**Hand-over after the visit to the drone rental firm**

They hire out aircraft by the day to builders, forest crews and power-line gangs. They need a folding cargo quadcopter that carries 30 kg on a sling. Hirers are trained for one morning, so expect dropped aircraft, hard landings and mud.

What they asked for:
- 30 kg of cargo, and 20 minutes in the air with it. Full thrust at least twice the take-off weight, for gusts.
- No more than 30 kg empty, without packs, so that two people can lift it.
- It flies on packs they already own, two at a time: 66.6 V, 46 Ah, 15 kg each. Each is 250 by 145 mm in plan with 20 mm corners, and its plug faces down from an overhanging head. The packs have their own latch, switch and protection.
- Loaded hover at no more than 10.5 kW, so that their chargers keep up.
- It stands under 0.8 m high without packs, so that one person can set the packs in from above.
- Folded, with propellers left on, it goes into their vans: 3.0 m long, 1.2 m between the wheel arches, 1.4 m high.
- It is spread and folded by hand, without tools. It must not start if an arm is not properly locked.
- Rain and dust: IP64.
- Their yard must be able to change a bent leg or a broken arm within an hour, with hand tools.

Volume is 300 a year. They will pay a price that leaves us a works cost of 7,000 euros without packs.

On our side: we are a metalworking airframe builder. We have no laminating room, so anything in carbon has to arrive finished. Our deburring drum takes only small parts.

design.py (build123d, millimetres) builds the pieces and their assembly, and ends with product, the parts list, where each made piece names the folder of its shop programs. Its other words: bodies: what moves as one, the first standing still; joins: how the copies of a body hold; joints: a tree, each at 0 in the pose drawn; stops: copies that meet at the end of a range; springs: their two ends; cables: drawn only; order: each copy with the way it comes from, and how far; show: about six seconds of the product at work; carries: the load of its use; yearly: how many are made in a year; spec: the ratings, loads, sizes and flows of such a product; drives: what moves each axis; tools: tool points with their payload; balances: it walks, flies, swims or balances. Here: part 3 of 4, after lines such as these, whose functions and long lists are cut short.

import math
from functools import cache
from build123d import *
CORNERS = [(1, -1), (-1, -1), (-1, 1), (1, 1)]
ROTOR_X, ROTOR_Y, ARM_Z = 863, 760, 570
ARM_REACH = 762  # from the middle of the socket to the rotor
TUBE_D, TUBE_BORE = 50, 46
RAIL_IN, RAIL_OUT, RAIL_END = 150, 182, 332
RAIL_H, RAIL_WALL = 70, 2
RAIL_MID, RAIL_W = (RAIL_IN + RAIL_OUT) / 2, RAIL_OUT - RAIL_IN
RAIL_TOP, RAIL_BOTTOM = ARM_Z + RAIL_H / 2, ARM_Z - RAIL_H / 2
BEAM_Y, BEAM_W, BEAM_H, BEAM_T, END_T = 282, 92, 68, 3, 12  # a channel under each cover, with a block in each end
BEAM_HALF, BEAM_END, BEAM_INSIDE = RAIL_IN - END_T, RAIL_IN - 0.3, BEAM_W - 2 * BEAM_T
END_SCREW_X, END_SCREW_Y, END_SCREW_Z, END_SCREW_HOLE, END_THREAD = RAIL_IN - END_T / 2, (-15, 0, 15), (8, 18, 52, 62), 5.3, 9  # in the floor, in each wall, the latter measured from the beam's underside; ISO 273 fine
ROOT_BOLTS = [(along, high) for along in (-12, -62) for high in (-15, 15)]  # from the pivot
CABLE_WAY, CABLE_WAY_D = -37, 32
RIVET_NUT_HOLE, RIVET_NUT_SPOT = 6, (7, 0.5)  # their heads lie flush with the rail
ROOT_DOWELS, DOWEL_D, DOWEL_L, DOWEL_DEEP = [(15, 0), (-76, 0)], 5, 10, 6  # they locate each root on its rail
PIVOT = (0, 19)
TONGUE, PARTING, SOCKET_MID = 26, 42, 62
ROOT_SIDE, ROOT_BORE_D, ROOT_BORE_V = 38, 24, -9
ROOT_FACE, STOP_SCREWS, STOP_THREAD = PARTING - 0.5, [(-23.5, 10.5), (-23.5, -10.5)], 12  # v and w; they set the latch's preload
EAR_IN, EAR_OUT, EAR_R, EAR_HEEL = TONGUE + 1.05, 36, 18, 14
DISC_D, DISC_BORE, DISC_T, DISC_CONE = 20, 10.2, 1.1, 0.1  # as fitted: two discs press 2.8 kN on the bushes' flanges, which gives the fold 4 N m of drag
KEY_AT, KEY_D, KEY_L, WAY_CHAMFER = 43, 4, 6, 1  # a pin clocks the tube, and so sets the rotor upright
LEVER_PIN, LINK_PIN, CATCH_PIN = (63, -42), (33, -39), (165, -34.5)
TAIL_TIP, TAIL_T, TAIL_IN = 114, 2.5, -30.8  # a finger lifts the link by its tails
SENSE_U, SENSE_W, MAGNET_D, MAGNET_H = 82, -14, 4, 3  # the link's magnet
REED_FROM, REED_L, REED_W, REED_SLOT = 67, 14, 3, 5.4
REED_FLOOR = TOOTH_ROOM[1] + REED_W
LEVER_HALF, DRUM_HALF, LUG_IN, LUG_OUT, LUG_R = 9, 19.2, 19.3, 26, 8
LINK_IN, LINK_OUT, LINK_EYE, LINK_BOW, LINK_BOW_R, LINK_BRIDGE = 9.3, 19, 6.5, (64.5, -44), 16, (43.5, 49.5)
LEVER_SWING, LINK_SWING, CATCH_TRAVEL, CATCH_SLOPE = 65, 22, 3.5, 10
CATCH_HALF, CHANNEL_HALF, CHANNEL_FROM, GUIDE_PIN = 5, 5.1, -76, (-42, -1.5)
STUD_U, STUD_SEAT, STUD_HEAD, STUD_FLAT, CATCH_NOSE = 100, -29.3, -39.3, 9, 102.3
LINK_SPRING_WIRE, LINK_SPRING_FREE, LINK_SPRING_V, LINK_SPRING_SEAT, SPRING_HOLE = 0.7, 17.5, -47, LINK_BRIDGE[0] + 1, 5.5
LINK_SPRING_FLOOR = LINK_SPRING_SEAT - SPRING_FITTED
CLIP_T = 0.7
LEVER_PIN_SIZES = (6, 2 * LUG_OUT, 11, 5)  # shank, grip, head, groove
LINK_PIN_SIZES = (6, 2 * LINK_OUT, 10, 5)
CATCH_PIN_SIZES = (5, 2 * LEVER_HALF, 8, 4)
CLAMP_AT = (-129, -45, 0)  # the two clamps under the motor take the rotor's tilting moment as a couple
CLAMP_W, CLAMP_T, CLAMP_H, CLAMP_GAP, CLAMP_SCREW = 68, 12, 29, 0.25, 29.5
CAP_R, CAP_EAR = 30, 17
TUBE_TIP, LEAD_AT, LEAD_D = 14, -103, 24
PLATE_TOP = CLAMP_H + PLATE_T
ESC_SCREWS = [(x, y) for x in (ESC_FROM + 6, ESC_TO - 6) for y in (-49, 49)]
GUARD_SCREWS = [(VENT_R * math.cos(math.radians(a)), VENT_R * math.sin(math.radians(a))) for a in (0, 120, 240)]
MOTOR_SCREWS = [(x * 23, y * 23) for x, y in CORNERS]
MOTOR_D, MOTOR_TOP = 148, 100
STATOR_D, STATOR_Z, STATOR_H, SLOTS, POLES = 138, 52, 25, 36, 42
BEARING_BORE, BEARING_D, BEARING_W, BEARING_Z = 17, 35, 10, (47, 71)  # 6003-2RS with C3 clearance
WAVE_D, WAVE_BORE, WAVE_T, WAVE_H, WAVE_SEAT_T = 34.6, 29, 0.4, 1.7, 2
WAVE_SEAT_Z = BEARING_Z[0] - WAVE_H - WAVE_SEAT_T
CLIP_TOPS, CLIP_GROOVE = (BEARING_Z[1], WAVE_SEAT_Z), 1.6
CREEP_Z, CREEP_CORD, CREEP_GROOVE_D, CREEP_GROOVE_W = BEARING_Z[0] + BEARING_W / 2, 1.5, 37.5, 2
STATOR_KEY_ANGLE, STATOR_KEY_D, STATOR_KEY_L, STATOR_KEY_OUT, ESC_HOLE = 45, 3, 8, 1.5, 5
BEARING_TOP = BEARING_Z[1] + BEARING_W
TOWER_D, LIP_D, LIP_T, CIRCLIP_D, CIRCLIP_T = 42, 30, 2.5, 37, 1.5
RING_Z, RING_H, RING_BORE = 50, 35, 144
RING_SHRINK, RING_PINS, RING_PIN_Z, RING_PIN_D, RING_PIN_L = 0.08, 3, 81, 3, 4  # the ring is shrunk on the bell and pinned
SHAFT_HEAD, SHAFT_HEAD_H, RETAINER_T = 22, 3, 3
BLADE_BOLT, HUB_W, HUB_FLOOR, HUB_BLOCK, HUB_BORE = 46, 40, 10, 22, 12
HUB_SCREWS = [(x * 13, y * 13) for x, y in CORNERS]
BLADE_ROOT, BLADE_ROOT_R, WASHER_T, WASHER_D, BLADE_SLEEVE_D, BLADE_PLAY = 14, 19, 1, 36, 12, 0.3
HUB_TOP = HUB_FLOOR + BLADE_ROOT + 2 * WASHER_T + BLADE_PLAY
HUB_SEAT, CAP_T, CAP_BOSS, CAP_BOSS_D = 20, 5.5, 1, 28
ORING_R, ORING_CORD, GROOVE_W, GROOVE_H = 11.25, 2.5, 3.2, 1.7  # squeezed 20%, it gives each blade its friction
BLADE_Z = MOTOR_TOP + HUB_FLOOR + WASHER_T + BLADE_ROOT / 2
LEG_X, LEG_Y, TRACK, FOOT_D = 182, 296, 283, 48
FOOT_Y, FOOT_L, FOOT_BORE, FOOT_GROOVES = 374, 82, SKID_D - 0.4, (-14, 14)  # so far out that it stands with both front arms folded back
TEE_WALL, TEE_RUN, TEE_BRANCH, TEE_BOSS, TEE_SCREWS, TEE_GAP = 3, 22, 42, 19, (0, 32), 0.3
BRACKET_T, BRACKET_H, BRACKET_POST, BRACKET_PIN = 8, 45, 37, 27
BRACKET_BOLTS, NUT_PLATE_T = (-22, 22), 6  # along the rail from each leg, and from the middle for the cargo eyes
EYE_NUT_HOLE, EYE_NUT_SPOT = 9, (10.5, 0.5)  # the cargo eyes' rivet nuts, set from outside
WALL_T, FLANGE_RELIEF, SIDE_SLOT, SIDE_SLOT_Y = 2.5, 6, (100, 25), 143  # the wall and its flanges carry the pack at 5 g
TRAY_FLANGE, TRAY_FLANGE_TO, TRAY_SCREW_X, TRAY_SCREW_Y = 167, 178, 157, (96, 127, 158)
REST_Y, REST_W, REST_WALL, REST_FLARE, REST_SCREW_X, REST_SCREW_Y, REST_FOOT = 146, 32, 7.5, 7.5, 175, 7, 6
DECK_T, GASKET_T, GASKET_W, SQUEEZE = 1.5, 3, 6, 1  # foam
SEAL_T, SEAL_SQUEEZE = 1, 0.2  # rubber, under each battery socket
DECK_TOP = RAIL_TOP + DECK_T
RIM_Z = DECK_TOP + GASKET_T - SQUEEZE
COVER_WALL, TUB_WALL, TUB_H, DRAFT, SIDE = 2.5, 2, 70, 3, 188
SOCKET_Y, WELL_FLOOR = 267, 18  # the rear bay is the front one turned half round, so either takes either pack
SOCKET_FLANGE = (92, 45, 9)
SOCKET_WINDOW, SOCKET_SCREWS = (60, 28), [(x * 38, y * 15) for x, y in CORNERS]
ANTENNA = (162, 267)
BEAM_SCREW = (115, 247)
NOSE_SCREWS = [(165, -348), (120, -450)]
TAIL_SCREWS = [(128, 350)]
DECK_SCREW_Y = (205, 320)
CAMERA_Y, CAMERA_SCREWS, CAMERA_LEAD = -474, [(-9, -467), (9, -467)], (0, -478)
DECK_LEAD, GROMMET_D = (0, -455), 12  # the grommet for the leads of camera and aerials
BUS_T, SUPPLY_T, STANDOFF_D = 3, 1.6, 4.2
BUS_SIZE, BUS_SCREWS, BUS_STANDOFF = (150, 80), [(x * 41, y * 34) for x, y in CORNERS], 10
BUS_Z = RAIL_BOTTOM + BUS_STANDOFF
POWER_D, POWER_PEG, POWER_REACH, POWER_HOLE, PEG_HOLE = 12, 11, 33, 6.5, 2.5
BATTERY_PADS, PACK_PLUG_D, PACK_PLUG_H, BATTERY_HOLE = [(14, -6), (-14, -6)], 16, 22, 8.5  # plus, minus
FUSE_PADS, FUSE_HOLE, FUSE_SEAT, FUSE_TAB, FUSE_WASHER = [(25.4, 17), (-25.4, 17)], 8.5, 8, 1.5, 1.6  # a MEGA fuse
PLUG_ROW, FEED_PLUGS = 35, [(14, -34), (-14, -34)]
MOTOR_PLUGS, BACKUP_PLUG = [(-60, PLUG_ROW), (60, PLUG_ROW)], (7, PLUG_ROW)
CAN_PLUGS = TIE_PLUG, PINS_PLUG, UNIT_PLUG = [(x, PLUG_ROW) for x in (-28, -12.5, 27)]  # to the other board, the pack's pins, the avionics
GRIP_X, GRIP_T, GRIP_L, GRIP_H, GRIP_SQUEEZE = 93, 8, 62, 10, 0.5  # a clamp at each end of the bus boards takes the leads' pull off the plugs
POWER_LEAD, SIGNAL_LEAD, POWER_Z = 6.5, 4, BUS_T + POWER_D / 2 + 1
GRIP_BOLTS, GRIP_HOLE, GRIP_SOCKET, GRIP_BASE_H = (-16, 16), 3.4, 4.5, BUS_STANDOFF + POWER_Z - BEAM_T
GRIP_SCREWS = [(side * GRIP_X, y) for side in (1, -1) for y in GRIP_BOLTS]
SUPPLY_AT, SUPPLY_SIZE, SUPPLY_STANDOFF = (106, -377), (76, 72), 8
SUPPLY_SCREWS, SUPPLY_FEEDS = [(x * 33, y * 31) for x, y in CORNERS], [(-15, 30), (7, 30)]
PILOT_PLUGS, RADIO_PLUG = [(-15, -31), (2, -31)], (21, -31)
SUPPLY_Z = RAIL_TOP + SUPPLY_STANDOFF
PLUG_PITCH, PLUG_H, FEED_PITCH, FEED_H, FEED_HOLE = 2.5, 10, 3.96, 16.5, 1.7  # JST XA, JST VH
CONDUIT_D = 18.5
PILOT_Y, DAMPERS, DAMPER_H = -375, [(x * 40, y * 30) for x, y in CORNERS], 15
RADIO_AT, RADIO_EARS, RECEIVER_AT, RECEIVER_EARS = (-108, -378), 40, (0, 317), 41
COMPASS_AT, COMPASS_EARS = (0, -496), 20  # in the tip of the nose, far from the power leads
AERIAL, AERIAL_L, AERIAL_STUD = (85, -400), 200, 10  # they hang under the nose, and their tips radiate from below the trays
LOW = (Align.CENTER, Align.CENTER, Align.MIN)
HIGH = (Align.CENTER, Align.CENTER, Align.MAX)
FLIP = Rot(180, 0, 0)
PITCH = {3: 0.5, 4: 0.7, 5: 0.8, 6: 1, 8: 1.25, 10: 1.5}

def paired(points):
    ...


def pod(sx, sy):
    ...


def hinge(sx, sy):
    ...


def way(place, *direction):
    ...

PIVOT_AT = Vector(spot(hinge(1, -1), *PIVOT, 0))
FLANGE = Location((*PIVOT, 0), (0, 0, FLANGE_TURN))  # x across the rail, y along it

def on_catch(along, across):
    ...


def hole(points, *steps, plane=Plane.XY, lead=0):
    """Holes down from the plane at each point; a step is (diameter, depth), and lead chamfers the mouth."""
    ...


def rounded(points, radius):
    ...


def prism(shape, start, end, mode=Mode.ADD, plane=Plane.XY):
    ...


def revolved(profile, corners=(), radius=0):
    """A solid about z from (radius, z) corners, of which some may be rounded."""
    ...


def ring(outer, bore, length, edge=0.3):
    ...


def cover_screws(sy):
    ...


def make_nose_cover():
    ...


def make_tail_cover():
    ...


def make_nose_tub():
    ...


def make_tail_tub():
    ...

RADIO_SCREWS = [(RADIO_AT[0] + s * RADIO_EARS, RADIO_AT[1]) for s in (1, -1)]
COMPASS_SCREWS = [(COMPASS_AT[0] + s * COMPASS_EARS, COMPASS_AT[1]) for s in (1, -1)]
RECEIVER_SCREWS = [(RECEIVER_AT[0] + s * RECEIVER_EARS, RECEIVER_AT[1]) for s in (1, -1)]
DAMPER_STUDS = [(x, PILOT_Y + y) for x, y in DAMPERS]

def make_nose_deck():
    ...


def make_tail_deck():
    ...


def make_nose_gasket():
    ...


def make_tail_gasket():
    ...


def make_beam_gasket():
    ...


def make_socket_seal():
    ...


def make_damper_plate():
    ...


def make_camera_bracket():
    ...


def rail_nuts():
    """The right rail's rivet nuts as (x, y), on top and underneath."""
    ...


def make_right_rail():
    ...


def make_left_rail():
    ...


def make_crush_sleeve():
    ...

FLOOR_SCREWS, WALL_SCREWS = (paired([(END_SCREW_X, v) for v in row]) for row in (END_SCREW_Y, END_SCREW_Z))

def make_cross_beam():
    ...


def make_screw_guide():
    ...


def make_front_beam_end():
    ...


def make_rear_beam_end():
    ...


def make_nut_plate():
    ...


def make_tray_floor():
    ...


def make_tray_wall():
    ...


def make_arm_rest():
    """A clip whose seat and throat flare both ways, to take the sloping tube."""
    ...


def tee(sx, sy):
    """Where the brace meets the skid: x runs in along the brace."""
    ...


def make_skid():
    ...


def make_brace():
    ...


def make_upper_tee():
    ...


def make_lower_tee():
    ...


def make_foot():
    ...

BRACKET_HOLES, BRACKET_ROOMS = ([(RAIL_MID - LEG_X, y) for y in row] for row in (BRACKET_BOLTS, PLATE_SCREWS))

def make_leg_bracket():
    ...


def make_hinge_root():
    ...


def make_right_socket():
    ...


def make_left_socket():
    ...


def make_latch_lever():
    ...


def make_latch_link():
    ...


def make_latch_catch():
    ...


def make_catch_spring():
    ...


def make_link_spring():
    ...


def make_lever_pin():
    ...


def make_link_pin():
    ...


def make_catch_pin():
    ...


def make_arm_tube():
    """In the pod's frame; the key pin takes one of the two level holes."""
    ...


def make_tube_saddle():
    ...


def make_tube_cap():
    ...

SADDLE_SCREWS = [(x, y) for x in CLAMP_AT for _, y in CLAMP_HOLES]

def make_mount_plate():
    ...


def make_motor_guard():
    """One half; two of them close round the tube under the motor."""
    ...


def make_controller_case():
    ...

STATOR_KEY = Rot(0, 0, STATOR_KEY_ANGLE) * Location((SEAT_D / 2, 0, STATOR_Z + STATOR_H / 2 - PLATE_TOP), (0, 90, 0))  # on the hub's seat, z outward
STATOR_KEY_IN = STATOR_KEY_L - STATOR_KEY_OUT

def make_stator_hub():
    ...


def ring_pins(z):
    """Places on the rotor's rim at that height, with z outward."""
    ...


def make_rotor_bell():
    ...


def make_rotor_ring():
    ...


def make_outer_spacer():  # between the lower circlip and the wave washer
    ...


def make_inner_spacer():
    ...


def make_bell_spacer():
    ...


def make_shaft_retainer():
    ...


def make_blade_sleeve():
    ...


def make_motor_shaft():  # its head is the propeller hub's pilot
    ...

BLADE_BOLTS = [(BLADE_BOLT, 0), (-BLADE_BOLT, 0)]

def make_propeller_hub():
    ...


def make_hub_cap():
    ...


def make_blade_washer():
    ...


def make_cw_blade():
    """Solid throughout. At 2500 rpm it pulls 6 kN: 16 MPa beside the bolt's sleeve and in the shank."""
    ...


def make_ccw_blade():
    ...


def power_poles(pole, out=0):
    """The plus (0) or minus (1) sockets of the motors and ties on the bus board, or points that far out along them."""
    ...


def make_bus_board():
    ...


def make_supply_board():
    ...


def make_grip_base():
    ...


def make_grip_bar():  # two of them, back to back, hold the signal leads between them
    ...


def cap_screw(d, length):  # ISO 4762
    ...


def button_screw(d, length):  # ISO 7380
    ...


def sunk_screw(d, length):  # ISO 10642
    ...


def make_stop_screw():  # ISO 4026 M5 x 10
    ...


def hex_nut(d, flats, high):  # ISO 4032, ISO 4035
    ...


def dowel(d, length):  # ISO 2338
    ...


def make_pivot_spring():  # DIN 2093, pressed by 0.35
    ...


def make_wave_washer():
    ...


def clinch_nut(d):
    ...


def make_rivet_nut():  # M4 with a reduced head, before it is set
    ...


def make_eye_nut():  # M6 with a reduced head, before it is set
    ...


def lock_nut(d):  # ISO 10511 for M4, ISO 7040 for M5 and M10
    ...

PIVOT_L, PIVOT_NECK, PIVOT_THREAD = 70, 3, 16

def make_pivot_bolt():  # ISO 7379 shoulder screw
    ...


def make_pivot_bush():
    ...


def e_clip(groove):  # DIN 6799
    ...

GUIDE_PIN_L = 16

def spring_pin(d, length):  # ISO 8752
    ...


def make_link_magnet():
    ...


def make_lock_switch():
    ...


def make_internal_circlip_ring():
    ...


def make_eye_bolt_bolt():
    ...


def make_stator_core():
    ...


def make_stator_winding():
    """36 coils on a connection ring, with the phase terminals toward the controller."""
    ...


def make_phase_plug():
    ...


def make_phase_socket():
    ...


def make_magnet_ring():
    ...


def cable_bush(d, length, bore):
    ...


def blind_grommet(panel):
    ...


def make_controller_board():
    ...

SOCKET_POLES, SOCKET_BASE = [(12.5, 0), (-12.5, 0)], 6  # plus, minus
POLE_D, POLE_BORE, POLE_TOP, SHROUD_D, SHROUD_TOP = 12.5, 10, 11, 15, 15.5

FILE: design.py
def make_battery_socket():
    with BuildPart() as part:
        with BuildSketch():
            RectangleRounded(*SOCKET_FLANGE)
        extrude(amount=SOCKET_BASE)
        with BuildSketch(Plane.XY.offset(SOCKET_BASE)):
            RectangleRounded(68, 38, 8)
        extrude(amount=10.5, taper=20)
        with BuildSketch():
            RectangleRounded(SOCKET_WINDOW[0] - 1, SOCKET_WINDOW[1] - 1, 5)
        extrude(amount=-10)
        prism(rounded([(23, -4), (23, 4), (16.5, 10.5), (-23, 10.5), (-23, -10.5), (16.5, -10.5)], 2), SOCKET_BASE, 17, Mode.SUBTRACT)  # the two cut corners key the pack's plug
        with Locations((0, 0, SOCKET_BASE)):
            Box(3, SOCKET_FLANGE[1], 2, align=LOW, mode=Mode.SUBTRACT)  # rain drains here
        with Locations(*((*p, SOCKET_BASE) for p in SOCKET_POLES)):
            Cylinder(SHROUD_D / 2, SHROUD_TOP - SOCKET_BASE, align=LOW)  # no finger reaches the poles in these shrouds
        hole(SOCKET_POLES, (POLE_BORE + 0.2, SHROUD_TOP), plane=Plane.XY.offset(SHROUD_TOP))
        hole(SOCKET_POLES, (POLE_D, POLE_TOP + 10), plane=Plane.XY.offset(POLE_TOP))
        hole(SOCKET_SCREWS, (3, SOCKET_BASE - 0.3), plane=Plane(FLIP))
    return part.part


def make_socket_pole():
    return revolved([(0, -14), (POLE_D / 2, -14), (POLE_D / 2, POLE_TOP), (POLE_BORE / 2, POLE_TOP), (POLE_BORE / 2, -6), (0, -6)])


def make_socket_pins():
    with BuildPart() as part:
        Box(6, 13, 1, align=LOW)
        with GridLocations(3, 6, 2, 2):
            Cylinder(1.1, 7, align=LOW)
    return part.part


POST_L = BUS_T + 1


def make_power_plug():  # board socket with its round, insulated bullet plug in it; the lead leaves along +x
    with BuildPart() as part:
        with Locations((POWER_PEG / 2, 0, 0)):
            Box(POWER_PEG + POWER_D, POWER_D + 2, POWER_D + 2, align=LOW)
        with Locations(Location((0, 0, POWER_D / 2 + 1), (0, 90, 0))):
            Cylinder(POWER_D / 2, POWER_REACH, align=LOW)
        for x, d in ((0, POWER_HOLE), (POWER_PEG, PEG_HOLE)):  # its post and its peg
            with Locations((x, 0, 0)):
                Cylinder(d / 2 - 0.1, POST_L, align=HIGH)
    return part.part

def make_pack_plug():  # board socket with its insulated bullet plug in it
    r, post = PACK_PLUG_D / 2, BATTERY_HOLE / 2 - 0.1
    return revolved([(0, -POST_L), (post, -POST_L), (post, 0), (r, 0), (r, PACK_PLUG_H - 6), (r - 2, PACK_PLUG_H), (0, PACK_PLUG_H)])


FUSE_STUD_TOP = FUSE_SEAT + 13


def make_fuse_stud():
    with BuildPart() as part:
        Box(15, 15, FUSE_SEAT, align=LOW)
        Cylinder(4, FUSE_STUD_TOP, align=LOW)
        Cylinder(FUSE_HOLE / 2 - 0.1, POST_L, align=HIGH)
    return part.part


def make_main_fuse():
    (x, y), _ = FUSE_PADS
    with BuildPart() as part:
        with BuildSketch():
            with Locations((0, y)):
                RectangleRounded(2 * x + 17, 16, 3)
        extrude(amount=FUSE_TAB)
        with Locations((0, y, FUSE_TAB / 2)):
            Box(29, 19, 10.7)
        hole(FUSE_PADS, (8.7, FUSE_TAB), plane=Plane.XY.offset(FUSE_TAB))
    return part.part


def signal_plug(pins):  # JST XA header with its plug latched in it
    with BuildPart() as part:
        Box(PLUG_PITCH * (pins + 1), 6.4, 7.6, align=LOW)
        Box(PLUG_PITCH * pins + 0.6, 4.2, PLUG_H, align=LOW)
        with Locations((0, 2.6, 0)):
            Box(4, 1.2, PLUG_H - 0.5, align=LOW)  # the latch's thumb piece
    return part.part


def make_feed_plug():  # JST VH header with its plug in it
    with BuildPart() as part:
        Box(2 * FEED_PITCH, 8.5, 9.4, align=LOW)
        Box(2 * FEED_PITCH - 0.4, 6, FEED_H, align=LOW)
    return part.part


def unit(length, width, high, ears):
    """A boxed module with two screw ears."""
    with BuildPart() as part:
        with BuildSketch():
            RectangleRounded(length, width, 4)
        extrude(amount=high)
        chamfer(part.edges().group_by(Axis.Z)[-1], 1.5)
        if ears:
            with BuildSketch():
                SlotCenterToCenter(2 * ears, 10)
            extrude(amount=2)
            hole([(ears, 0), (-ears, 0)], (3.4, 2), plane=Plane.XY.offset(2))
    return part.part


def make_damper():
    return revolved([(0, -10), (2, -10), (2, 0), (7.5, 0), (7.5, DAMPER_H), (2, DAMPER_H), (2, DAMPER_H - 4.5), (0, DAMPER_H - 4.5)])


def make_antenna():
    return revolved([(0, -12), (2, -12), (2, 0), (9, 0), (9, 55), (6, 58), (0, 58)])


def make_aerial():
    return revolved([(0, -AERIAL_STUD), (4, -AERIAL_STUD), (4, 0), (8, 0), (8, 12), (5, 24), (4, AERIAL_L - 2), (2.5, AERIAL_L), (0, AERIAL_L)])


def make_camera():
    with BuildPart() as part:
        Box(28, 26, 28, align=HIGH)
        fillet(part.edges().filter_by(Axis.Y).group_by(Axis.Z)[0], 5)
        with Locations(Location((0, -13, -14), (90, 0, 0))):
            Cylinder(8, 8, align=LOW)
        hole([(x, y - CAMERA_Y) for x, y in CAMERA_SCREWS], (3, 7))
    return part.part


# ---- Places
HINGES = [hinge(*c) for c in CORNERS]
PODS = [pod(*c) for c in CORNERS]
CLAMPS = [p * Pos(x, 0, 0) for p in PODS for x in CLAMP_AT]
ROTORS = [p * Rot(0, 0, 90) for p in PODS]
BLADES = [r * Rot(0, 0, turn) * Pos(BLADE_BOLT, 0, BLADE_Z) for r in ROTORS for turn in (0, 180)]
UPS = [-sx * sy for sx, sy in CORNERS]  # 1 where the hinge's w points up
HANDS = [sx for sx, sy in CORNERS]  # 1 for a right socket
ENDS = [Location(), Rot(0, 0, 180)]  # nose, tail
TRAYS = ENDS[::-1]
BEAMS = [end * Pos(0, -BEAM_Y, RAIL_BOTTOM) for end in ENDS]
BUSES = [end * Pos(0, -BEAM_Y, BUS_Z) for end in ENDS]
LEGS = [Location((sx * LEG_X, sy * LEG_Y, RAIL_BOTTOM), (0, 0, 90 - 90 * sx)) for sx, sy in CORNERS]
TEES = [tee(*c) for c in CORNERS]
WELLS = [end * Pos(0, -SOCKET_Y, RIM_Z + WELL_FLOOR) for end in ENDS]
SOCKETS = [well * Pos(0, 0, SEAL_T - SEAL_SQUEEZE) for well in WELLS]
SUPPLY = Pos(*SUPPLY_AT, SUPPLY_Z)
GRIPS = [beam * Location((side * GRIP_X, 0, BEAM_T), (90, 90, 0)) for beam in BEAMS for side in (1, -1)]
OVERTURN = Pos(0, 0, 2 * ARM_Z) * FLIP  # carries a piece from above the rear to below the front
RESTS = [turn * Pos(0, REST_Y, 0) * side for turn in (Location(), OVERTURN) for side in ENDS]


def topside(k, point, high):
    """On a hinge's pin axis, high above its middle plane, with z up."""
    return HINGES[k] * Pos(*point, UPS[k] * high) * (Location() if UPS[k] > 0 else FLIP)


def on_bolts(k, x, points=ROOT_BOLTS):
    """Along a root's bolts, or other points of its flange, with z toward the middle of the body."""
    return [HINGES[k] * FLANGE * Location((x - PIVOT_AT.X, along, high), (0, -90, 0)) for along, high in points]


def on_poles(pole):
    return [bus * Location((x, y, BUS_T), (0, 0, 180 * (x < 0))) for bus in BUSES for x, y in power_poles(pole)]


def upright(place):
    return place if way(place, 0, 0, 1)[2] > 0 else place * FLIP


def clipped(k, point, sizes):
    return topside(k, point, -sizes[1] / 2 - 0.15 - CLIP_T) * Rot(0, 0, 90 * UPS[k])


def on_all(frames, points, z=0, turn=Location()):
    return [f * Pos(*p, z) * turn for f in frames for p in points]


K = range(4)
HERE, CENTRE = [Location()], [(0, 0)]
COVER_SCREWS = cover_screws(-1) + cover_screws(1)
TUB_SCREWS = paired(NOSE_SCREWS + TAIL_SCREWS)
BEAM_SCREWS = [(sx * BEAM_SCREW[0], sy * BEAM_SCREW[1]) for sx, sy in CORNERS]
DECK_SCREWS = [(sx * RAIL_MID, sy * y) for sx, sy in CORNERS for y in DECK_SCREW_Y]
EYES = [(sx * RAIL_MID, sy * BRACKET_BOLTS[1]) for sx, sy in CORNERS]
UNIT_SCREWS = RADIO_SCREWS + COMPASS_SCREWS + RECEIVER_SCREWS
RIVET_NUTS = [Pos(sx * x, y, ARM_Z) * side * Pos(0, 0, RAIL_H / 2 - RIVET_NUT_SPOT[1]) for sx in (1, -1) for points, side in zip(rail_nuts(), (Location(), FLIP)) for x, y in points]
END_SCREWS = [*(Location((x, y, 0), (180, 0, 0)) for x, y in FLOOR_SCREWS), *(Location((x, s * BEAM_W / 2, z), (-90 * s, 0, 0)) for s in (1, -1) for x, z in WALL_SCREWS)]
PILOT_Z = DECK_TOP + DAMPER_H
CAMERA_Z = RAIL_TOP - TUB_H
BELLY_Z = CAMERA_Z + 1

if __name__ == "__main__":
    right_socket, left_socket = make_right_socket(), make_left_socket()
    cw_blade, ccw_blade = make_cw_blade(), make_ccw_blade()

    def put(piece, places):
        return [place * piece for place in places]

    assembly = Compound(children=[
        Pos(0, 0, ARM_Z) * make_right_rail(),  # Right rail-1
        Pos(0, 0, ARM_Z) * make_left_rail(),  # Left rail-1
        *put(make_cross_beam(), BEAMS),  # Cross beam
        *put(make_front_beam_end(), on_all(HERE, paired([(END_SCREW_X, -BEAM_Y)]), RAIL_BOTTOM)),  # Front beam end
        *put(make_rear_beam_end(), on_all(HERE, paired([(END_SCREW_X, BEAM_Y)]), RAIL_BOTTOM)),  # Rear beam end
        *put(button_screw(5, 10), [beam * screw for beam in BEAMS for screw in END_SCREWS]),  # End screw
        *put(cable_bush(CABLE_WAY_D, END_T + RAIL_WALL, 28), [p for k in K for p in on_bolts(k, BEAM_HALF, [(CABLE_WAY, 0)])]),  # Beam bush
        *put(make_screw_guide(), on_all(HERE, BEAM_SCREWS, RAIL_BOTTOM)),  # Screw guide
        *put(make_rivet_nut(), RIVET_NUTS),  # Rivet nut
        *put(make_crush_sleeve(), [p for k in K for p in on_bolts(k, RAIL_OUT - RAIL_WALL)]),  # Crush sleeve
        *put(cap_screw(8, 55), [p for k in K for p in on_bolts(k, BEAM_HALF)]),  # Root bolt
        *put(make_hinge_root(), HINGES),  # Hinge root
        *put(dowel(DOWEL_D, DOWEL_L), [p for k in K for p in on_bolts(k, RAIL_OUT + DOWEL_DEEP, ROOT_DOWELS)]),  # Root dowel
        *put(cable_bush(ROOT_BORE_D, 10, CONDUIT_D), [p for k in K for p in on_bolts(k, RAIL_OUT, [(CABLE_WAY, 0)])]),  # Conduit bush
        *put(make_pivot_bush(), [h * side * Pos(PIVOT[0], s * PIVOT[1], TONGUE) for h in HINGES for side, s in ((Location(), 1), (FLIP, -1))]),  # Pivot bush
        *put(make_pivot_bolt(), [topside(k, PIVOT, -EAR_OUT) * FLIP for k in K]),  # Pivot bolt
        *put(make_pivot_spring(), [topside(k, PIVOT, EAR_OUT + n * DISC_T) for k in K for n in range(2)]),  # Pivot spring
        *put(lock_nut(10), [topside(k, PIVOT, EAR_OUT + 2 * DISC_T + DISC_CONE) for k in K]),  # Pivot nut
        *put(make_stop_screw(), [h * Location((PARTING, v, w), (0, 90, 0)) for h in HINGES for v, w in STOP_SCREWS]),  # Stop screw
        *put(right_socket, HINGES[::3]),  # Right socket
        *put(left_socket, HINGES[1:3]),  # Left socket
        *put(make_arm_tube(), PODS),  # Arm tube
        *put(spring_pin(KEY_D, KEY_L), [p * Location((KEY_AT - ARM_REACH, up * TUBE_BORE / 2, 0), (-90 * up, 0, 0)) for p, up in zip(PODS, UPS)]),  # Key pin
        *put(make_latch_lever(), HINGES),  # Latch lever
        *put(make_latch_link(), HINGES),  # Latch link
        *put(make_link_magnet(), [h * Location((SENSE_U, TAIL_IN, hand * SENSE_W), (90, 0, 0)) for h, hand in zip(HINGES, HANDS)]),  # Link magnet
        *put(make_lock_switch(), [h * Pos(REED_FROM, REED_FLOOR, hand * SENSE_W) for h, hand in zip(HINGES, HANDS)]),  # Lock switch
        *put(make_link_spring(), [h * Location((LINK_SPRING_FLOOR, LINK_SPRING_V, 0), (0, 90, 0)) for h in HINGES]),  # Link spring
        *put(make_latch_catch(), HINGES),  # Latch catch
        *put(make_catch_spring(), [h * Location((*on_catch(-2.5, 0), 0), (0, 0, CATCH_SLOPE)) * Rot(0, -90, 0) for h in HINGES]),  # Catch spring
        *put(button_screw(4, 14), [h * Location((STUD_U, STUD_HEAD, 0), (90, 0, 0)) for h in HINGES]),  # Catch stud
        *put(hex_nut(4, 7, 2), [h * Location((STUD_U, STUD_SEAT, 0), (90, 0, 0)) for h in HINGES]),  # Stud nut
        *put(spring_pin(3, GUIDE_PIN_L), on_all(HINGES, [on_catch(*GUIDE_PIN)], -GUIDE_PIN_L / 2)),  # Guide pin
        *put(make_lever_pin(), [topside(k, LEVER_PIN, LUG_OUT) for k in K]),  # Lever pin
        *put(make_link_pin(), [topside(k, LINK_PIN, LINK_OUT) for k in K]),  # Link pin
        *put(make_catch_pin(), [topside(k, CATCH_PIN, LEVER_HALF) for k in K]),  # Catch pin
        *put(e_clip(5), [clipped(k, LEVER_PIN, LEVER_PIN_SIZES) for k in K]),  # Lever clip
        *put(e_clip(5), [clipped(k, LINK_PIN, LINK_PIN_SIZES) * Rot(0, 0, 75 * UPS[k]) for k in K]),  # Link clip
        *put(e_clip(4), [clipped(k, CATCH_PIN, CATCH_PIN_SIZES) for k in K]),  # Catch clip
        *put(make_tube_saddle(), CLAMPS),  # Tube saddle
        *put(make_tube_cap(), CLAMPS),  # Tube cap
        *put(cap_screw(4, 30), on_all(PODS, SADDLE_SCREWS, -CAP_EAR, FLIP)),  # Clamp screw
        *put(sunk_screw(4, 16), on_all(PODS, SADDLE_SCREWS, PLATE_TOP)),  # Saddle screw
        *put(cap_screw(4, 8), on_all(PODS, [(CLAMP_AT[0], 0)], -CLAMP_H, FLIP)),  # Locating screw
        *put(make_mount_plate(), on_all(PODS, CENTRE, CLAMP_H)),  # Mount plate
        *put(cable_bush(LEAD_D, 16, 20), on_all(PODS, [(LEAD_AT, 0)], PLATE_TOP)),  # Lead bush
        *put(make_motor_guard(), [p * side for p in PODS for side in (Location(), FLIP)]),  # Motor guard
        *put(cap_screw(4, 65), on_all(PODS, GUARD_SCREWS, -CLAMP_H, FLIP)),  # Guard screw
        *put(make_controller_case(), on_all(PODS, CENTRE, PLATE_TOP)),  # Controller case
        *put(make_controller_board(), PODS),  # Controller board
        *put(make_phase_socket(), PODS),  # Phase socket
        *put(button_screw(4, 12), on_all(PODS, ESC_SCREWS, CLAMP_H, FLIP)),  # Controller screw
        *put(make_stator_hub(), on_all(PODS, CENTRE, PLATE_TOP)),  # Stator hub
        *put(sunk_screw(6, 16), on_all(PODS, MOTOR_SCREWS, CLAMP_H, FLIP)),  # Motor screw
        *put(dowel(STATOR_KEY_D, STATOR_KEY_L), [p * Pos(0, 0, PLATE_TOP) * STATOR_KEY * Pos(0, 0, -STATOR_KEY_IN) for p in PODS]),  # Stator key
        *put(make_stator_core(), on_all(PODS, CENTRE, STATOR_Z)),  # Stator core
        *put(make_stator_winding(), on_all(PODS, CENTRE, STATOR_Z)),  # Stator winding
        *put(make_phase_plug(), PODS),  # Phase plug
        *put(revolved(ring(BEARING_D, 22.9, BEARING_W)), [p * Pos(0, 0, z) for p in PODS for z in BEARING_Z]),  # Bearing outer
        *put(revolved(ring(22.8, BEARING_BORE, BEARING_W)), [p * Pos(0, 0, z) for p in PODS for z in BEARING_Z]),  # Bearing inner
        *put(make_wave_washer(), on_all(PODS, CENTRE, BEARING_Z[0] - WAVE_H)),  # Wave washer
        *put(make_outer_spacer(), on_all(PODS, CENTRE, WAVE_SEAT_Z)),  # Outer spacer
        *put(make_inner_spacer(), on_all(PODS, CENTRE, BEARING_Z[0] + BEARING_W)),  # Inner spacer
        *put(make_internal_circlip_ring(), [p * Pos(0, 0, top - CIRCLIP_T) for p in PODS for top in CLIP_TOPS]),  # Circlip
        *put(Torus((BEARING_D + CREEP_CORD) / 2, CREEP_CORD / 2), on_all(PODS, CENTRE, CREEP_Z)),  # Creep ring
        *put(make_bell_spacer(), on_all(ROTORS, CENTRE, BEARING_TOP)),  # Bell spacer
        *put(make_rotor_bell(), on_all(ROTORS, CENTRE, MOTOR_TOP)),  # Rotor bell
        *put(make_rotor_ring(), on_all(ROTORS, CENTRE, RING_Z)),  # Rotor ring
        *put(spring_pin(RING_PIN_D, RING_PIN_L), [r * p * Pos(0, 0, -RING_PIN_L) for r in ROTORS for p in ring_pins(RING_PIN_Z)]),  # Ring pin
        *put(make_magnet_ring(), on_all(ROTORS, CENTRE, STATOR_Z)),  # Magnet ring
        *put(make_motor_shaft(), on_all(ROTORS, CENTRE, MOTOR_TOP)),  # Motor shaft
        *put(make_shaft_retainer(), on_all(ROTORS, CENTRE, BEARING_Z[0] - RETAINER_T)),  # Shaft retainer
        *put(button_screw(8, 14), on_all(ROTORS, CENTRE, BEARING_Z[0] - RETAINER_T, FLIP)),  # Shaft screw
        *put(make_propeller_hub(), on_all(ROTORS, CENTRE, MOTOR_TOP)),  # Propeller hub
        *put(cap_screw(5, 30), on_all(ROTORS, HUB_SCREWS, MOTOR_TOP + HUB_SEAT)),  # Hub screw
        *put(make_hub_cap(), on_all(ROTORS, CENTRE, MOTOR_TOP + HUB_TOP)),  # Hub cap
        *put(make_blade_sleeve(), on_all(ROTORS, BLADE_BOLTS, MOTOR_TOP + HUB_FLOOR)),  # Blade sleeve
        *put(make_blade_washer(), [b * Pos(0, 0, z) for b in BLADES for z in (-BLADE_ROOT / 2 - WASHER_T, BLADE_ROOT / 2)]),  # Blade washer
        *put(Torus(ORING_R, ORING_CORD / 2), on_all(ROTORS, BLADE_BOLTS, MOTOR_TOP + HUB_TOP + (GROOVE_H - BLADE_PLAY) / 2)),  # Friction ring
        *put(button_screw(8, 30), on_all(ROTORS, BLADE_BOLTS, MOTOR_TOP + HUB_TOP + CAP_T)),  # Blade bolt
        *put(cw_blade, BLADES[0:2] + BLADES[4:6]),  # CW blade
        *put(ccw_blade, BLADES[2:4] + BLADES[6:8]),  # CCW blade
        *put(make_nut_plate(), on_all(HERE, [(sx * RAIL_MID, sy * LEG_Y) for sx, sy in CORNERS], RAIL_BOTTOM + RAIL_WALL)),  # Nut plate
        *put(button_screw(3, 8), on_all(LEGS, BRACKET_ROOMS, 0, FLIP)),  # Plate screw
        *put(make_eye_nut(), on_all(HERE, EYES, RAIL_BOTTOM + EYE_NUT_SPOT[1], FLIP)),  # Eye nut
        *put(make_leg_bracket(), LEGS),  # Leg bracket
        *put(cap_screw(6, 16), on_all(LEGS, BRACKET_HOLES, -BRACKET_T, FLIP)),  # Bracket bolt
        *put(make_eye_bolt_bolt(), on_all(HERE, EYES, RAIL_BOTTOM, FLIP * Rot(0, 0, 90))),  # Cargo eye
        *put(make_skid(), ENDS),  # Skid
        *put(button_screw(5, 45), [Location((sx * LEG_X, sy * (LEG_Y + BRACKET_POST / 2), RAIL_BOTTOM - BRACKET_PIN), (-90 * sy, 0, 0)) for sx, sy in CORNERS]),  # Leg bolt
        *put(lock_nut(5), [Location((sx * LEG_X, sy * (LEG_Y - BRACKET_POST / 2), RAIL_BOTTOM - BRACKET_PIN), (90 * sy, 0, 0)) for sx, sy in CORNERS]),  # Leg nut
        *put(make_foot(), [Location((sx * TRACK, sy * FOOT_Y, FOOT_D / 2), (90, 0, 0)) for sx, sy in CORNERS]),  # Foot
        *put(make_brace(), [upright(t) * Pos(t.position.X, 0, 0) for t in TEES[::3]]),  # Brace
        *put(make_upper_tee(), TEES),  # Upper tee
        *put(make_lower_tee(), TEES),  # Lower tee
        *put(button_screw(4, 45), [upright(t) * Pos(x, 0, TEE_BOSS) for t in TEES for x in TEE_SCREWS]),  # Tee screw
        *put(lock_nut(4), [upright(t) * Pos(x, 0, -TEE_BOSS) * FLIP for t in TEES for x in TEE_SCREWS]),  # Tee nut
        *put(make_tray_floor(), TRAYS),  # Tray floor
        *put(make_tray_wall(), TRAYS),  # Tray wall
        *put(button_screw(4, 14), on_all(TRAYS, paired([(TRAY_SCREW_X, y) for y in TRAY_SCREW_Y]), RAIL_TOP + WALL_T)),  # Tray screw
        *put(make_arm_rest(), RESTS),  # Arm rest
        *put(button_screw(4, 16), on_all(RESTS, [(REST_SCREW_X, s * REST_SCREW_Y) for s in (1, -1)], RAIL_TOP + REST_FOOT)),  # Rest screw
        Pos(0, 0, RAIL_TOP) * make_nose_deck(),  # Nose deck-1
        Pos(0, 0, RAIL_TOP) * make_tail_deck(),  # Tail deck-1
        *put(button_screw(4, 12), on_all(HERE, DECK_SCREWS, DECK_TOP)),  # Deck screw
        *put(clinch_nut(3), on_all(HERE, UNIT_SCREWS, RAIL_TOP, FLIP)),  # Unit nut
        *put(clinch_nut(4), on_all(HERE, DAMPER_STUDS, RAIL_TOP, FLIP)),  # Damper nut
        Pos(*DECK_LEAD, DECK_TOP) * blind_grommet(DECK_T),  # Deck grommet-1
        *put(make_beam_gasket(), on_all(BEAMS, CENTRE, RAIL_H - GASKET_T)),  # Beam gasket
        Pos(0, 0, DECK_TOP) * make_nose_gasket(),  # Nose gasket-1
        Pos(0, 0, DECK_TOP) * make_tail_gasket(),  # Tail gasket-1
        Pos(0, 0, RIM_Z) * make_nose_cover(),  # Nose cover-1
        Pos(0, 0, RIM_Z) * make_tail_cover(),  # Tail cover-1
        Location((0, 0, RAIL_TOP), (0, 180, 0)) * make_nose_tub(),  # Nose tub-1
        Location((0, 0, RAIL_TOP), (0, 180, 0)) * make_tail_tub(),  # Tail tub-1
        *put(revolved([(2, -6), (2.5, -6), (2.5, 0), (2, 0)]), on_all(HERE, COVER_SCREWS, DECK_TOP, FLIP)),  # Cover insert
        *put(button_screw(4, 10), on_all(HERE, TUB_SCREWS, RAIL_TOP - TUB_WALL, FLIP)),  # Tub screw
        *put(cap_screw(4, 80), on_all(HERE, BEAM_SCREWS, RAIL_BOTTOM, FLIP)),  # Cover screw
        *put(make_socket_seal(), WELLS),  # Socket seal
        *put(make_battery_socket(), SOCKETS),  # Battery socket
        *put(make_socket_pole(), on_all(SOCKETS, SOCKET_POLES)),  # Socket pole
        *put(make_socket_pins(), on_all(SOCKETS, CENTRE, 6)),  # Socket pins
        *put(button_screw(3, 8), on_all(WELLS, SOCKET_SCREWS, -COVER_WALL, FLIP)),  # Socket screw
        *put(make_bus_board(), BUSES),  # Bus board
        *put(revolved(ring(STANDOFF_D, 3, BUS_STANDOFF, 0.1)), on_all(BUSES, BUS_SCREWS, -BUS_STANDOFF)),  # Bus standoff
        *put(button_screw(3, 8), on_all(BUSES, BUS_SCREWS, BUS_T)),  # Bus screw
        *put(make_power_plug(), on_poles(0)),  # Power plug
        *put(make_power_plug(), on_poles(1)),  # Power return
        *put(make_pack_plug(), on_all(BUSES, BATTERY_PADS[:1], BUS_T)),  # Pack plug
        *put(make_pack_plug(), on_all(BUSES, BATTERY_PADS[1:], BUS_T)),  # Pack return
        *put(make_fuse_stud(), on_all(BUSES, FUSE_PADS, BUS_T)),  # Fuse stud
        *put(make_main_fuse(), on_all(BUSES, CENTRE, BUS_T + FUSE_SEAT)),  # Main fuse
        *put(revolved(ring(16, 8.4, FUSE_WASHER)), on_all(BUSES, FUSE_PADS, BUS_T + FUSE_SEAT + FUSE_TAB)),  # Fuse washer
        *put(hex_nut(8, 13, 6.8), on_all(BUSES, FUSE_PADS, BUS_T + FUSE_SEAT + FUSE_TAB + FUSE_WASHER)),  # Fuse nut
        *put(signal_plug(4), on_all(BUSES, CAN_PLUGS, BUS_T)),  # Signal plug
        *put(signal_plug(5), on_all(BUSES, MOTOR_PLUGS, BUS_T)),  # Motor plug
        *put(signal_plug(7), on_all(BUSES, [BACKUP_PLUG], BUS_T)),  # Backup plug
        *put(revolved(ring(STANDOFF_D, 3, BUS_STANDOFF, 0.1)), on_all(BEAMS, GRIP_SCREWS)),  # Grip standoff
        *put(make_grip_base(), [g * Pos(0, 0, -GRIP_T / 2) for g in GRIPS]),  # Grip base
        *put(make_grip_bar(), [g * Pos(0, GRIP_BASE_H + GRIP_H, 0) * side * Pos(0, -GRIP_H, -GRIP_T / 2) for g in GRIPS for side in (Location(), FLIP)]),  # Grip bar
        *put(cap_screw(3, 35), on_all(BUSES, GRIP_SCREWS, POWER_Z + 2 * GRIP_H)),  # Grip screw
        *put(make_feed_plug(), on_all(BUSES, FEED_PLUGS, BUS_T) + on_all([SUPPLY], SUPPLY_FEEDS, SUPPLY_T)),  # Feed plug
        *put(signal_plug(3), on_all([SUPPLY], PILOT_PLUGS, SUPPLY_T)),  # Pilot plug
        SUPPLY * Pos(*RADIO_PLUG, SUPPLY_T) * signal_plug(2),  # Radio plug-1
        SUPPLY * make_supply_board(),  # Supply board-1

        *put(revolved(ring(STANDOFF_D, 3, SUPPLY_STANDOFF, 0.1)), on_all([SUPPLY], SUPPLY_SCREWS, -SUPPLY_STANDOFF)),  # Supply standoff
        *put(button_screw(3, 6), on_all([SUPPLY], SUPPLY_SCREWS, SUPPLY_T)),  # Supply screw
        *put(make_damper(), on_all(HERE, DAMPER_STUDS, DECK_TOP)),  # Damper
        Pos(0, PILOT_Y, PILOT_Z) * make_damper_plate(),  # Damper plate-1
        *put(button_screw(4, 6), on_all(HERE, DAMPER_STUDS, PILOT_Z + DECK_T)),  # Damper screw
        Pos(0, PILOT_Y, PILOT_Z + DECK_T) * unit(52, 74, 20, 0),  # Flight controller-1
        Pos(*RADIO_AT, DECK_TOP) * unit(66, 48, 16, RADIO_EARS),  # Radio-1
        Pos(*COMPASS_AT, DECK_TOP) * unit(30, 18, 10, COMPASS_EARS),  # Compass-1
        Pos(*RECEIVER_AT, DECK_TOP) * unit(68, 26, 13, RECEIVER_EARS),  # Receiver-1
        *put(button_screw(3, 6), on_all(HERE, UNIT_SCREWS, DECK_TOP + 2)),  # Unit screw
        *put(make_antenna(), on_all(HERE, paired([ANTENNA]), DECK_TOP)),  # Antenna
        *put(make_aerial(), on_all(HERE, paired([AERIAL]), BELLY_Z, FLIP)),  # Aerial
        *put(hex_nut(8, 13, 4), on_all(HERE, paired([AERIAL]), BELLY_Z + TUB_WALL)),  # Aerial nut
        Pos(0, 0, CAMERA_Z) * make_camera_bracket(),  # Camera bracket-1
        Pos(0, CAMERA_Y, CAMERA_Z - DECK_T) * make_camera(),  # Camera-1
        *put(button_screw(3, 10), on_all(HERE, CAMERA_SCREWS, CAMERA_Z + TUB_WALL)),  # Camera screw
    ])


# ---- Product
def made(material, finish, *names):
    return {name: {"folder": name.lower().replace(" ", "_"), "material": material, "finish": finish} for name in names}


def thread(male, d, start, end):
    return {"male": male, "d": d, "pitch": PITCH[d], "from": start, "to": end}


ALU, ALU_HARD, ALU_SHEET, STAINLESS = "aluminium 6061-T6", "aluminium 7075-T6", "aluminium 5052-H32", "stainless steel 303"
BLACK, NYLON, OLIVE, DARK_STEEL = "#232325 anodised", "#2b2b2d plastic", "#8b8b58 plastic", "blackened steel"
STATOR = "wound stator 138 x 25, 36 slots, 45 KV, 75 V 2700 W, with a 3 mm keyway and keyed three-pin phase plug, 200 A peak"
CONTROLLER = "potted FOC speed controller module 25 to 80 V, 70 A, 200 A peak, CAN and PWM inputs, a terminal for the lock switch, with keyed three-pin phase socket"
INLET = "keyed battery socket, two shrouded 10 mm anti-spark poles and four signal pins, brass inserts, 80 V 350 A"

PIECES = {
    **made(ALU, BLACK, "Right rail", "Left rail", "Cross beam", "Tube saddle", "Tube cap", "Mount plate", "Controller case", "Stator hub", "Rotor bell", "Leg bracket", "Brace", "Latch lever"),
    **made(ALU_HARD, BLACK, "Front beam end", "Rear beam end", "Hinge root", "Right socket", "Left socket", "Latch link", "Latch catch", "Propeller hub", "Hub cap"),
    **made(ALU_SHEET, BLACK, "Tray floor", "Tray wall", "Nose deck", "Tail deck", "Damper plate", "Camera bracket"),
    **made(ALU_HARD, "aluminium", "Crush sleeve", "Nut plate", "Outer spacer", "Inner spacer", "Bell spacer"),
    **made(ALU, "aluminium", "Screw guide"),
    **made(ALU, "#2b2b2d paint", "Skid"),
    **made(STAINLESS, "stainless steel", "Lever pin", "Link pin", "Catch pin", "Shaft retainer", "Blade sleeve", "Motor shaft"),
    **made("stainless steel 304", "stainless steel", "Catch spring", "Link spring"),
    **made("mild steel S235", "#1c1c1e paint", "Rotor ring"),
    **made("PA6-GF30", NYLON, "Motor guard", "Upper tee", "Lower tee"),
    **made("ASA", OLIVE, "Nose cover", "Tail cover", "Nose tub", "Tail tub"),
    "Arm rest": {"folder": "arm_rest", "material": "TPU", "grade": "70 Shore D", "finish": NYLON},
    **made("rubber EPDM", "black rubber", "Socket seal", "Foot"),
    **made("foam", "black rubber", "Nose gasket", "Tail gasket", "Beam gasket"),  # closed-cell EPDM
    **made("acetal (POM)", "black plastic", "Blade washer", "Grip base", "Grip bar"),
    **made("FR4", "green", "Bus board", "Supply board"),
    # Every screw without a lock nut is fitted with medium-strength threadlocker.
    **{name: {"bought": size, "finish": DARK_STEEL} for name, size in {
        "Root bolt": "ISO4762 M8x55", "End screw": "ISO7380 M5x10", "Stop screw": "ISO4026 M5x10", "Clamp screw": "ISO4762 M4x30", "Saddle screw": "ISO10642 M4x16", "Guard screw": "ISO4762 M4x65", "Locating screw": "ISO4762 M4x8", "Controller screw": "ISO7380 M4x12",
        "Motor screw": "ISO10642 M6x16", "Shaft screw": "ISO7380 M8x14", "Hub screw": "ISO4762 M5x30", "Bracket bolt": "ISO4762 M6x16", "Leg bolt": "ISO7380 M5x45",
        "Leg nut": "ISO7040 M5", "Tee screw": "ISO7380 M4x45", "Tee nut": "ISO10511 M4", "Tray screw": "ISO7380 M4x14", "Rest screw": "ISO7380 M4x16"}.items()},
    **{name: {"bought": size, "finish": "stainless steel"} for name, size in {
        "Blade bolt": "ISO7380 M8x30", "Pivot nut": "ISO7040 M10", "Catch stud": "ISO7380 M4x14", "Stud nut": "ISO4035 M4", "Lever clip": "DIN6799 5", "Link clip": "DIN6799 5", "Catch clip": "DIN6799 4",
        "Deck screw": "ISO7380 M4x12", "Tub screw": "ISO7380 M4x10", "Cover screw": "ISO4762 M4x80", "Socket screw": "ISO7380 M3x8", "Bus screw": "ISO7380 M3x8", "Plate screw": "ISO7380 M3x8", "Grip screw": "ISO4762 M3x35", "Aerial nut": "ISO4035 M8",
        "Supply screw": "ISO7380 M3x6", "Unit screw": "ISO7380 M3x6", "Damper screw": "ISO7380 M4x6", "Camera screw": "ISO7380 M3x10", "Root dowel": "ISO2338 5x10", "Stator key": "ISO2338 3x8", "Fuse washer": "ISO7089 M8", "Fuse nut": "ISO4032 M8"}.items()},
    **{f"{hand} blade": {"bought": f"folding propeller blade 54 x 20, {hand}, carbon-filled nylon, balanced in pairs, 60 kg of thrust a pair", "material": "PA66-CF30", "finish": NYLON, "grams": 300} for hand in ("CW", "CCW")},
    "Cover insert": {"bought": "INSERT M4x6"},
    "Unit nut": {"bought": "CLINCH M3"},
    "Damper nut": {"bought": "CLINCH M4"},
    "Friction ring": {"bought": "ORING 20x2.5"},
    "Creep ring": {"bought": "ORING 35x1.5"},
    "Rivet nut": {"bought": "blind rivet nut M4, reduced head, sheet 0.5-3, steel", "material": "zinc steel", "finish": "zinc steel", "grams": 1.1, "threads": [thread(False, 4, [0, 0, -5.5], [0, 0, -10])]},
    "Eye nut": {"bought": "blind rivet nut M6, reduced head, knurled, sheet 0.5-3, steel", "material": "zinc steel", "finish": "zinc steel", "grams": 3, "threads": [thread(False, 6, [0, 0, -6], [0, 0, -13])]},
    "Guide pin": {"bought": "slotted spring pin ISO 8752 3 x 16, heavy duty, 6.32 kN", "material": "spring steel", "finish": "oiled spring steel", "grams": 0.528, "flexible": True},
    "Key pin": {"bought": "slotted spring pin ISO 8752 4 x 6, heavy duty", "material": "stainless steel", "finish": "stainless steel", "grams": 0.35, "flexible": True},
    "Ring pin": {"bought": "slotted spring pin ISO 8752 3 x 4, heavy duty", "material": "spring steel", "finish": "oiled spring steel", "grams": 0.13, "flexible": True},
    "Pivot spring": {"bought": "stainless disc spring 20 x 10.2 x 1.1, 1.55 high when free, 1400 N", "material": "stainless spring steel 301", "finish": "stainless steel", "grams": 2},
    "Wave washer": {"bought": "wave spring washer for bearing 6202, 34.6 x 29 x 0.4, 60 N", "material": "spring steel", "finish": "bright steel", "grams": 0.878, "flexible": True},
    "Link magnet": {"bought": "disc magnet 4 x 3, N42, nickel-plated", "material": "neodymium", "finish": "nickel", "grams": 0.3},
    "Lock switch": {"bought": "moulded reed switch 14 x 3 x 3 with twin lead, normally open, 100 V 0.5 A, IP67, closed within 4 mm of its magnet and open beyond 7", "material": "PBT-GF30", "finish": "black plastic", "grams": 0.5},
    "Bus standoff": {"bought": "STANDOFF M3x10"},
    "Grip standoff": {"bought": "STANDOFF M3x10"},
    "Supply standoff": {"bought": "STANDOFF M3x8"},
    "Bearing outer": {"bought": "BEARING 6003"},
    "Bearing inner": {"bought": "BEARING 6003"},
    "Circlip": {"bought": "bore circlip DIN 472 35 x 1.5, groove 37 x 1.6", "material": "spring steel", "finish": "blackened spring steel", "grams": 3.282, "flexible": True},
    "Pivot bolt": {"bought": "shoulder screw 12 x 70, M10, ISO 7379, 12.9", "material": "alloy steel", "finish": "zinc steel", "grams": 86, "threads": [thread(True, 10, [0, 0, -PIVOT_L - PIVOT_NECK], [0, 0, -PIVOT_L - PIVOT_THREAD])]},
    "Pivot bush": {"bought": "flanged composite bush 12 x 14 x 12, flange 20", "material": "mild steel strip with sintered bronze and PTFE lining", "finish": "tin-plated steel", "grams": 4.9},
    "Cargo eye": {"bought": "eye bolt M6, 75 kg, steel C15E, zinc-plated", "material": "forged steel C15E", "finish": "zinc steel", "grams": 45, "threads": [thread(True, 6, [0, 0, -13], [0, 0, 0])]},
    "Arm tube": {"bought": "roll-wrapped 3K carbon tube 50 x 46, ground to h9, cut and drilled", "material": "carbon fibre", "finish": "#242426 plastic", "grams": 365},
    "Lead bush": {"bought": "rubber cable bush 24 x 16, bore 20", "material": "rubber EPDM", "finish": "black rubber", "grams": 3},
    "Beam bush": {"bought": "rubber cable bush 32 x 14, bore 28", "material": "rubber EPDM", "finish": "black rubber", "grams": 4},
    "Conduit bush": {"bought": "slit rubber cable bush 24 x 10, for 18.5 mm conduit", "material": "rubber EPDM", "finish": "black rubber", "grams": 2.5},
    "Deck grommet": {"bought": "push-in blind rubber grommet for a 12 mm hole, 1.5 mm panel", "material": "rubber", "finish": "black rubber", "grams": 1, "flexible": True},  # its skin is pierced for the leads
    "Stator core": {"bought": STATOR, "material": "electrical steel", "finish": "dark grey steel", "grams": 590},
    "Stator winding": {"bought": STATOR, "material": "copper", "finish": "copper", "grams": 310},
    "Magnet ring": {"bought": "rotor magnet set for motor 138 x 25, 42 poles N45SH in a cage", "material": "neodymium", "finish": "nickel", "grams": 160},
    "Phase plug": {"bought": STATOR, "material": "brass", "finish": "black plastic", "grams": 9},
    "Controller board": {"bought": CONTROLLER, "material": "FR4", "finish": "#1d4a2c plastic", "grams": 150},
    "Phase socket": {"bought": CONTROLLER, "material": "brass", "finish": "black plastic", "grams": 8},
    "Battery socket": {"bought": INLET, "material": "PA6-GF30 V0", "finish": "#38363a plastic", "grams": 55, "threads": [thread(False, 3, [x, y, 0], [x, y, SOCKET_BASE - 0.3]) for x, y in SOCKET_SCREWS]},
    "Socket pole": {"bought": INLET, "material": "brass", "finish": "nickel", "grams": 15},
    "Socket pins": {"bought": INLET, "material": "brass", "finish": "gold", "grams": 1.2},
    # Plus and minus are of opposite gender, so neither lead goes into the other's socket.
    "Pack plug": {"bought": "10 mm bullet connector, female on the board, with its insulated plug, 350 A", "material": "brass", "finish": "red plastic", "grams": 17},
    "Pack return": {"bought": "10 mm bullet connector, male on the board, with its insulated plug, 350 A", "material": "brass", "finish": "black plastic", "grams": 17},
    "Power plug": {"bought": "8 mm bullet connector, angled female on the board, with its insulated plug, 200 A", "material": "brass", "finish": "red plastic", "grams": 12},
    "Power return": {"bought": "8 mm bullet connector, angled male on the board, with its insulated plug, 200 A", "material": "brass", "finish": "black plastic", "grams": 12},
    "Main fuse": {"bought": "MEGA bolt-down fuse 120 V DC 200 A, slow", "material": "copper", "finish": "black plastic", "grams": 20},
    "Fuse stud": {"bought": "solder-in stud terminal M8, 350 A", "material": "brass", "finish": "tin", "grams": 22, "threads": [thread(True, 8, [0, 0, FUSE_SEAT], [0, 0, FUSE_STUD_TOP])]},
    # Each voltage has a plug of its own kind.
    "Signal plug": {"bought": "JST XA 4-pin latching connector with its plug, 250 V 3 A", "material": "PA6", "finish": "white plastic", "grams": 1},  # CAN
    "Motor plug": {"bought": "JST XA 5-pin latching connector with its plug, 250 V 3 A", "material": "PA6", "finish": "white plastic", "grams": 1.2},  # CAN, PWM, lock switch
    "Backup plug": {"bought": "JST XA 7-pin latching connector with its plug, 250 V 3 A", "material": "PA6", "finish": "white plastic", "grams": 1.6},  # PWM, lock switches, the packs' CAN
    "Pilot plug": {"bought": "JST XA 3-pin latching connector with its plug, 250 V 3 A", "material": "PA6", "finish": "white plastic", "grams": 0.8},  # 5 V
    "Radio plug": {"bought": "JST XA 2-pin latching connector with its plug, 250 V 3 A", "material": "PA6", "finish": "white plastic", "grams": 0.6},  # 12 V
    "Feed plug": {"bought": "JST VH 2-pin latching connector with its plug, 250 V 10 A", "material": "PA6", "finish": "white plastic", "grams": 1.5},  # pack voltage
    "Damper": {"bought": "silicone gel mount 15 x 15 M4, stud 10 mm and tapped hole, 0.35 N/mm (15 Hz at 40 g)", "material": "silicone", "finish": "black rubber", "grams": 5, "threads": [thread(True, 4, [0, 0, 0], [0, 0, -10]), thread(False, 4, [0, 0, DAMPER_H], [0, 0, DAMPER_H - 4.5])]},
    "Flight controller": {"bought": "flight controller 5 V 4 W with two redundant supply inputs, three IMUs, barometer, two CAN ports, PWM outputs, switch inputs and latching plugs", "material": "aluminium", "finish": "#303034 paint", "grams": 110},
    "Radio": {"bought": "control and video radio module 12 V 5 W, 2.4 GHz, with two coaxial aerial ports and a current-limited camera port", "material": "aluminium", "finish": "#303034 paint", "grams": 75},
    "Aerial": {"bought": "flexible whip aerial 2.4 GHz, 200 long, dipole in its tip, hollow M8 stud, with 2 mm coaxial lead and screwed plug", "material": "TPE", "finish": "black rubber", "grams": 22, "threads": [thread(True, 8, [0, 0, 0], [0, 0, -AERIAL_STUD])]},
    "Compass": {"bought": "three-axis compass module 5 V 0.1 W, I2C, with latching plug", "material": "ABS", "finish": "black plastic", "grams": 8},
    "Receiver": {"bought": "dual-antenna RTK receiver module 12 to 80 V 2 W, CAN", "material": "aluminium", "finish": "#303034 paint", "grams": 45},
    "Antenna": {"bought": "helical GNSS antenna 18 x 58 with M4 stud", "material": "ABS", "finish": "black plastic", "grams": 15, "threads": [thread(True, 4, [0, 0, 0], [0, 0, -12])]},
    "Camera": {"bought": "forward camera module 12 V 2 W, power and video on one lead, IP67", "material": "aluminium", "finish": "black paint", "grams": 35, "threads": [thread(False, 3, [x, y - CAMERA_Y, 0], [x, y - CAMERA_Y, -7]) for x, y in CAMERA_SCREWS]},
}

ARMS = ["front right", "front left", "rear left", "rear right"]
SOCKET_COPY = ["Right socket-1", "Left socket-1", "Left socket-2", "Right socket-2"]
BLADE_COPY = [f"{hand} blade-{n}" for first in (1, 3) for hand in ("CW", "CCW") for n in (first, first + 1)]
BEAM_END_COPY = ["Front beam end-1", "Front beam end-2", "Rear beam end-2", "Rear beam end-1"]
RAIL_NUTS = len(RIVET_NUTS) // 2
POD_CLAMPS, POD_SCREWS = len(CLAMP_AT), len(SADDLE_SCREWS)
UP, DOWN = (0, 0, 1), (0, 0, -1)


def some(name, k=0, each=1):
    """The k-th set of that many copies."""
    return [f"{name}-{k * each + n + 1}" for n in range(each)]


def one(name, k=0):
    return f"{name}-{k + 1}"


def step(copies, direction=None, travel=30, **more):
    copies = [copies] if isinstance(copies, str) else copies
    return {"put": copies, **({"from": direction, "travel": travel} if direction else {}), **more}


def group(name, *steps):
    return {"group": name, "steps": list(steps)}


def arm_bodies(k):
    def of(*names):
        return [c for name in names for c in (some(name[0], k, name[1]) if isinstance(name, tuple) else some(name, k))]

    arm = ARMS[k]
    return {
        f"{arm} arm": [SOCKET_COPY[k], *of("Arm tube", "Key pin", "Pivot bolt", ("Pivot spring", 2), "Pivot nut", "Catch stud", "Stud nut", "Lock switch", "Lever pin", "Lever clip", ("Tube saddle", POD_CLAMPS), ("Tube cap", POD_CLAMPS), ("Clamp screw", POD_SCREWS), ("Saddle screw", POD_SCREWS), "Locating screw", "Mount plate", "Lead bush", ("Motor guard", 2), ("Guard screw", 3),
                                         "Controller case", "Controller board", "Phase socket", ("Controller screw", 4), "Stator hub", ("Motor screw", 4), "Stator key", "Stator core", "Stator winding", "Phase plug", ("Bearing outer", 2), "Wave washer", "Outer spacer", ("Circlip", 2), "Creep ring")],
        f"{arm} lever": of("Latch lever", "Catch pin", "Catch clip", "Guide pin", "Catch spring"),
        f"{arm} catch": of("Latch catch"),
        f"{arm} link": of("Latch link", "Link magnet"),
        f"{arm} rotor": of("Rotor bell", "Rotor ring", ("Ring pin", RING_PINS), "Magnet ring", "Motor shaft", ("Bearing inner", 2), "Inner spacer", "Bell spacer", "Shaft retainer", "Shaft screw", "Propeller hub", ("Hub screw", 4), "Hub cap", ("Blade sleeve", 2), ("Blade washer", 4), ("Friction ring", 2), ("Blade bolt", 2)),
        **{f"{arm} blade {n + 1}": [BLADE_COPY[2 * k + n]] for n in range(2)},
    }


def unlatched(k):
    return {f"{ARMS[k]} catch": CATCH_TRAVEL, f"{ARMS[k]} lever": LEVER_SWING, f"{ARMS[k]} link": LINK_SWING}


def stowed(k):
    """Both blades swung to point out along the arm."""
    return {f"{ARMS[k]} blade 1": -90, f"{ARMS[k]} blade 2": 90}
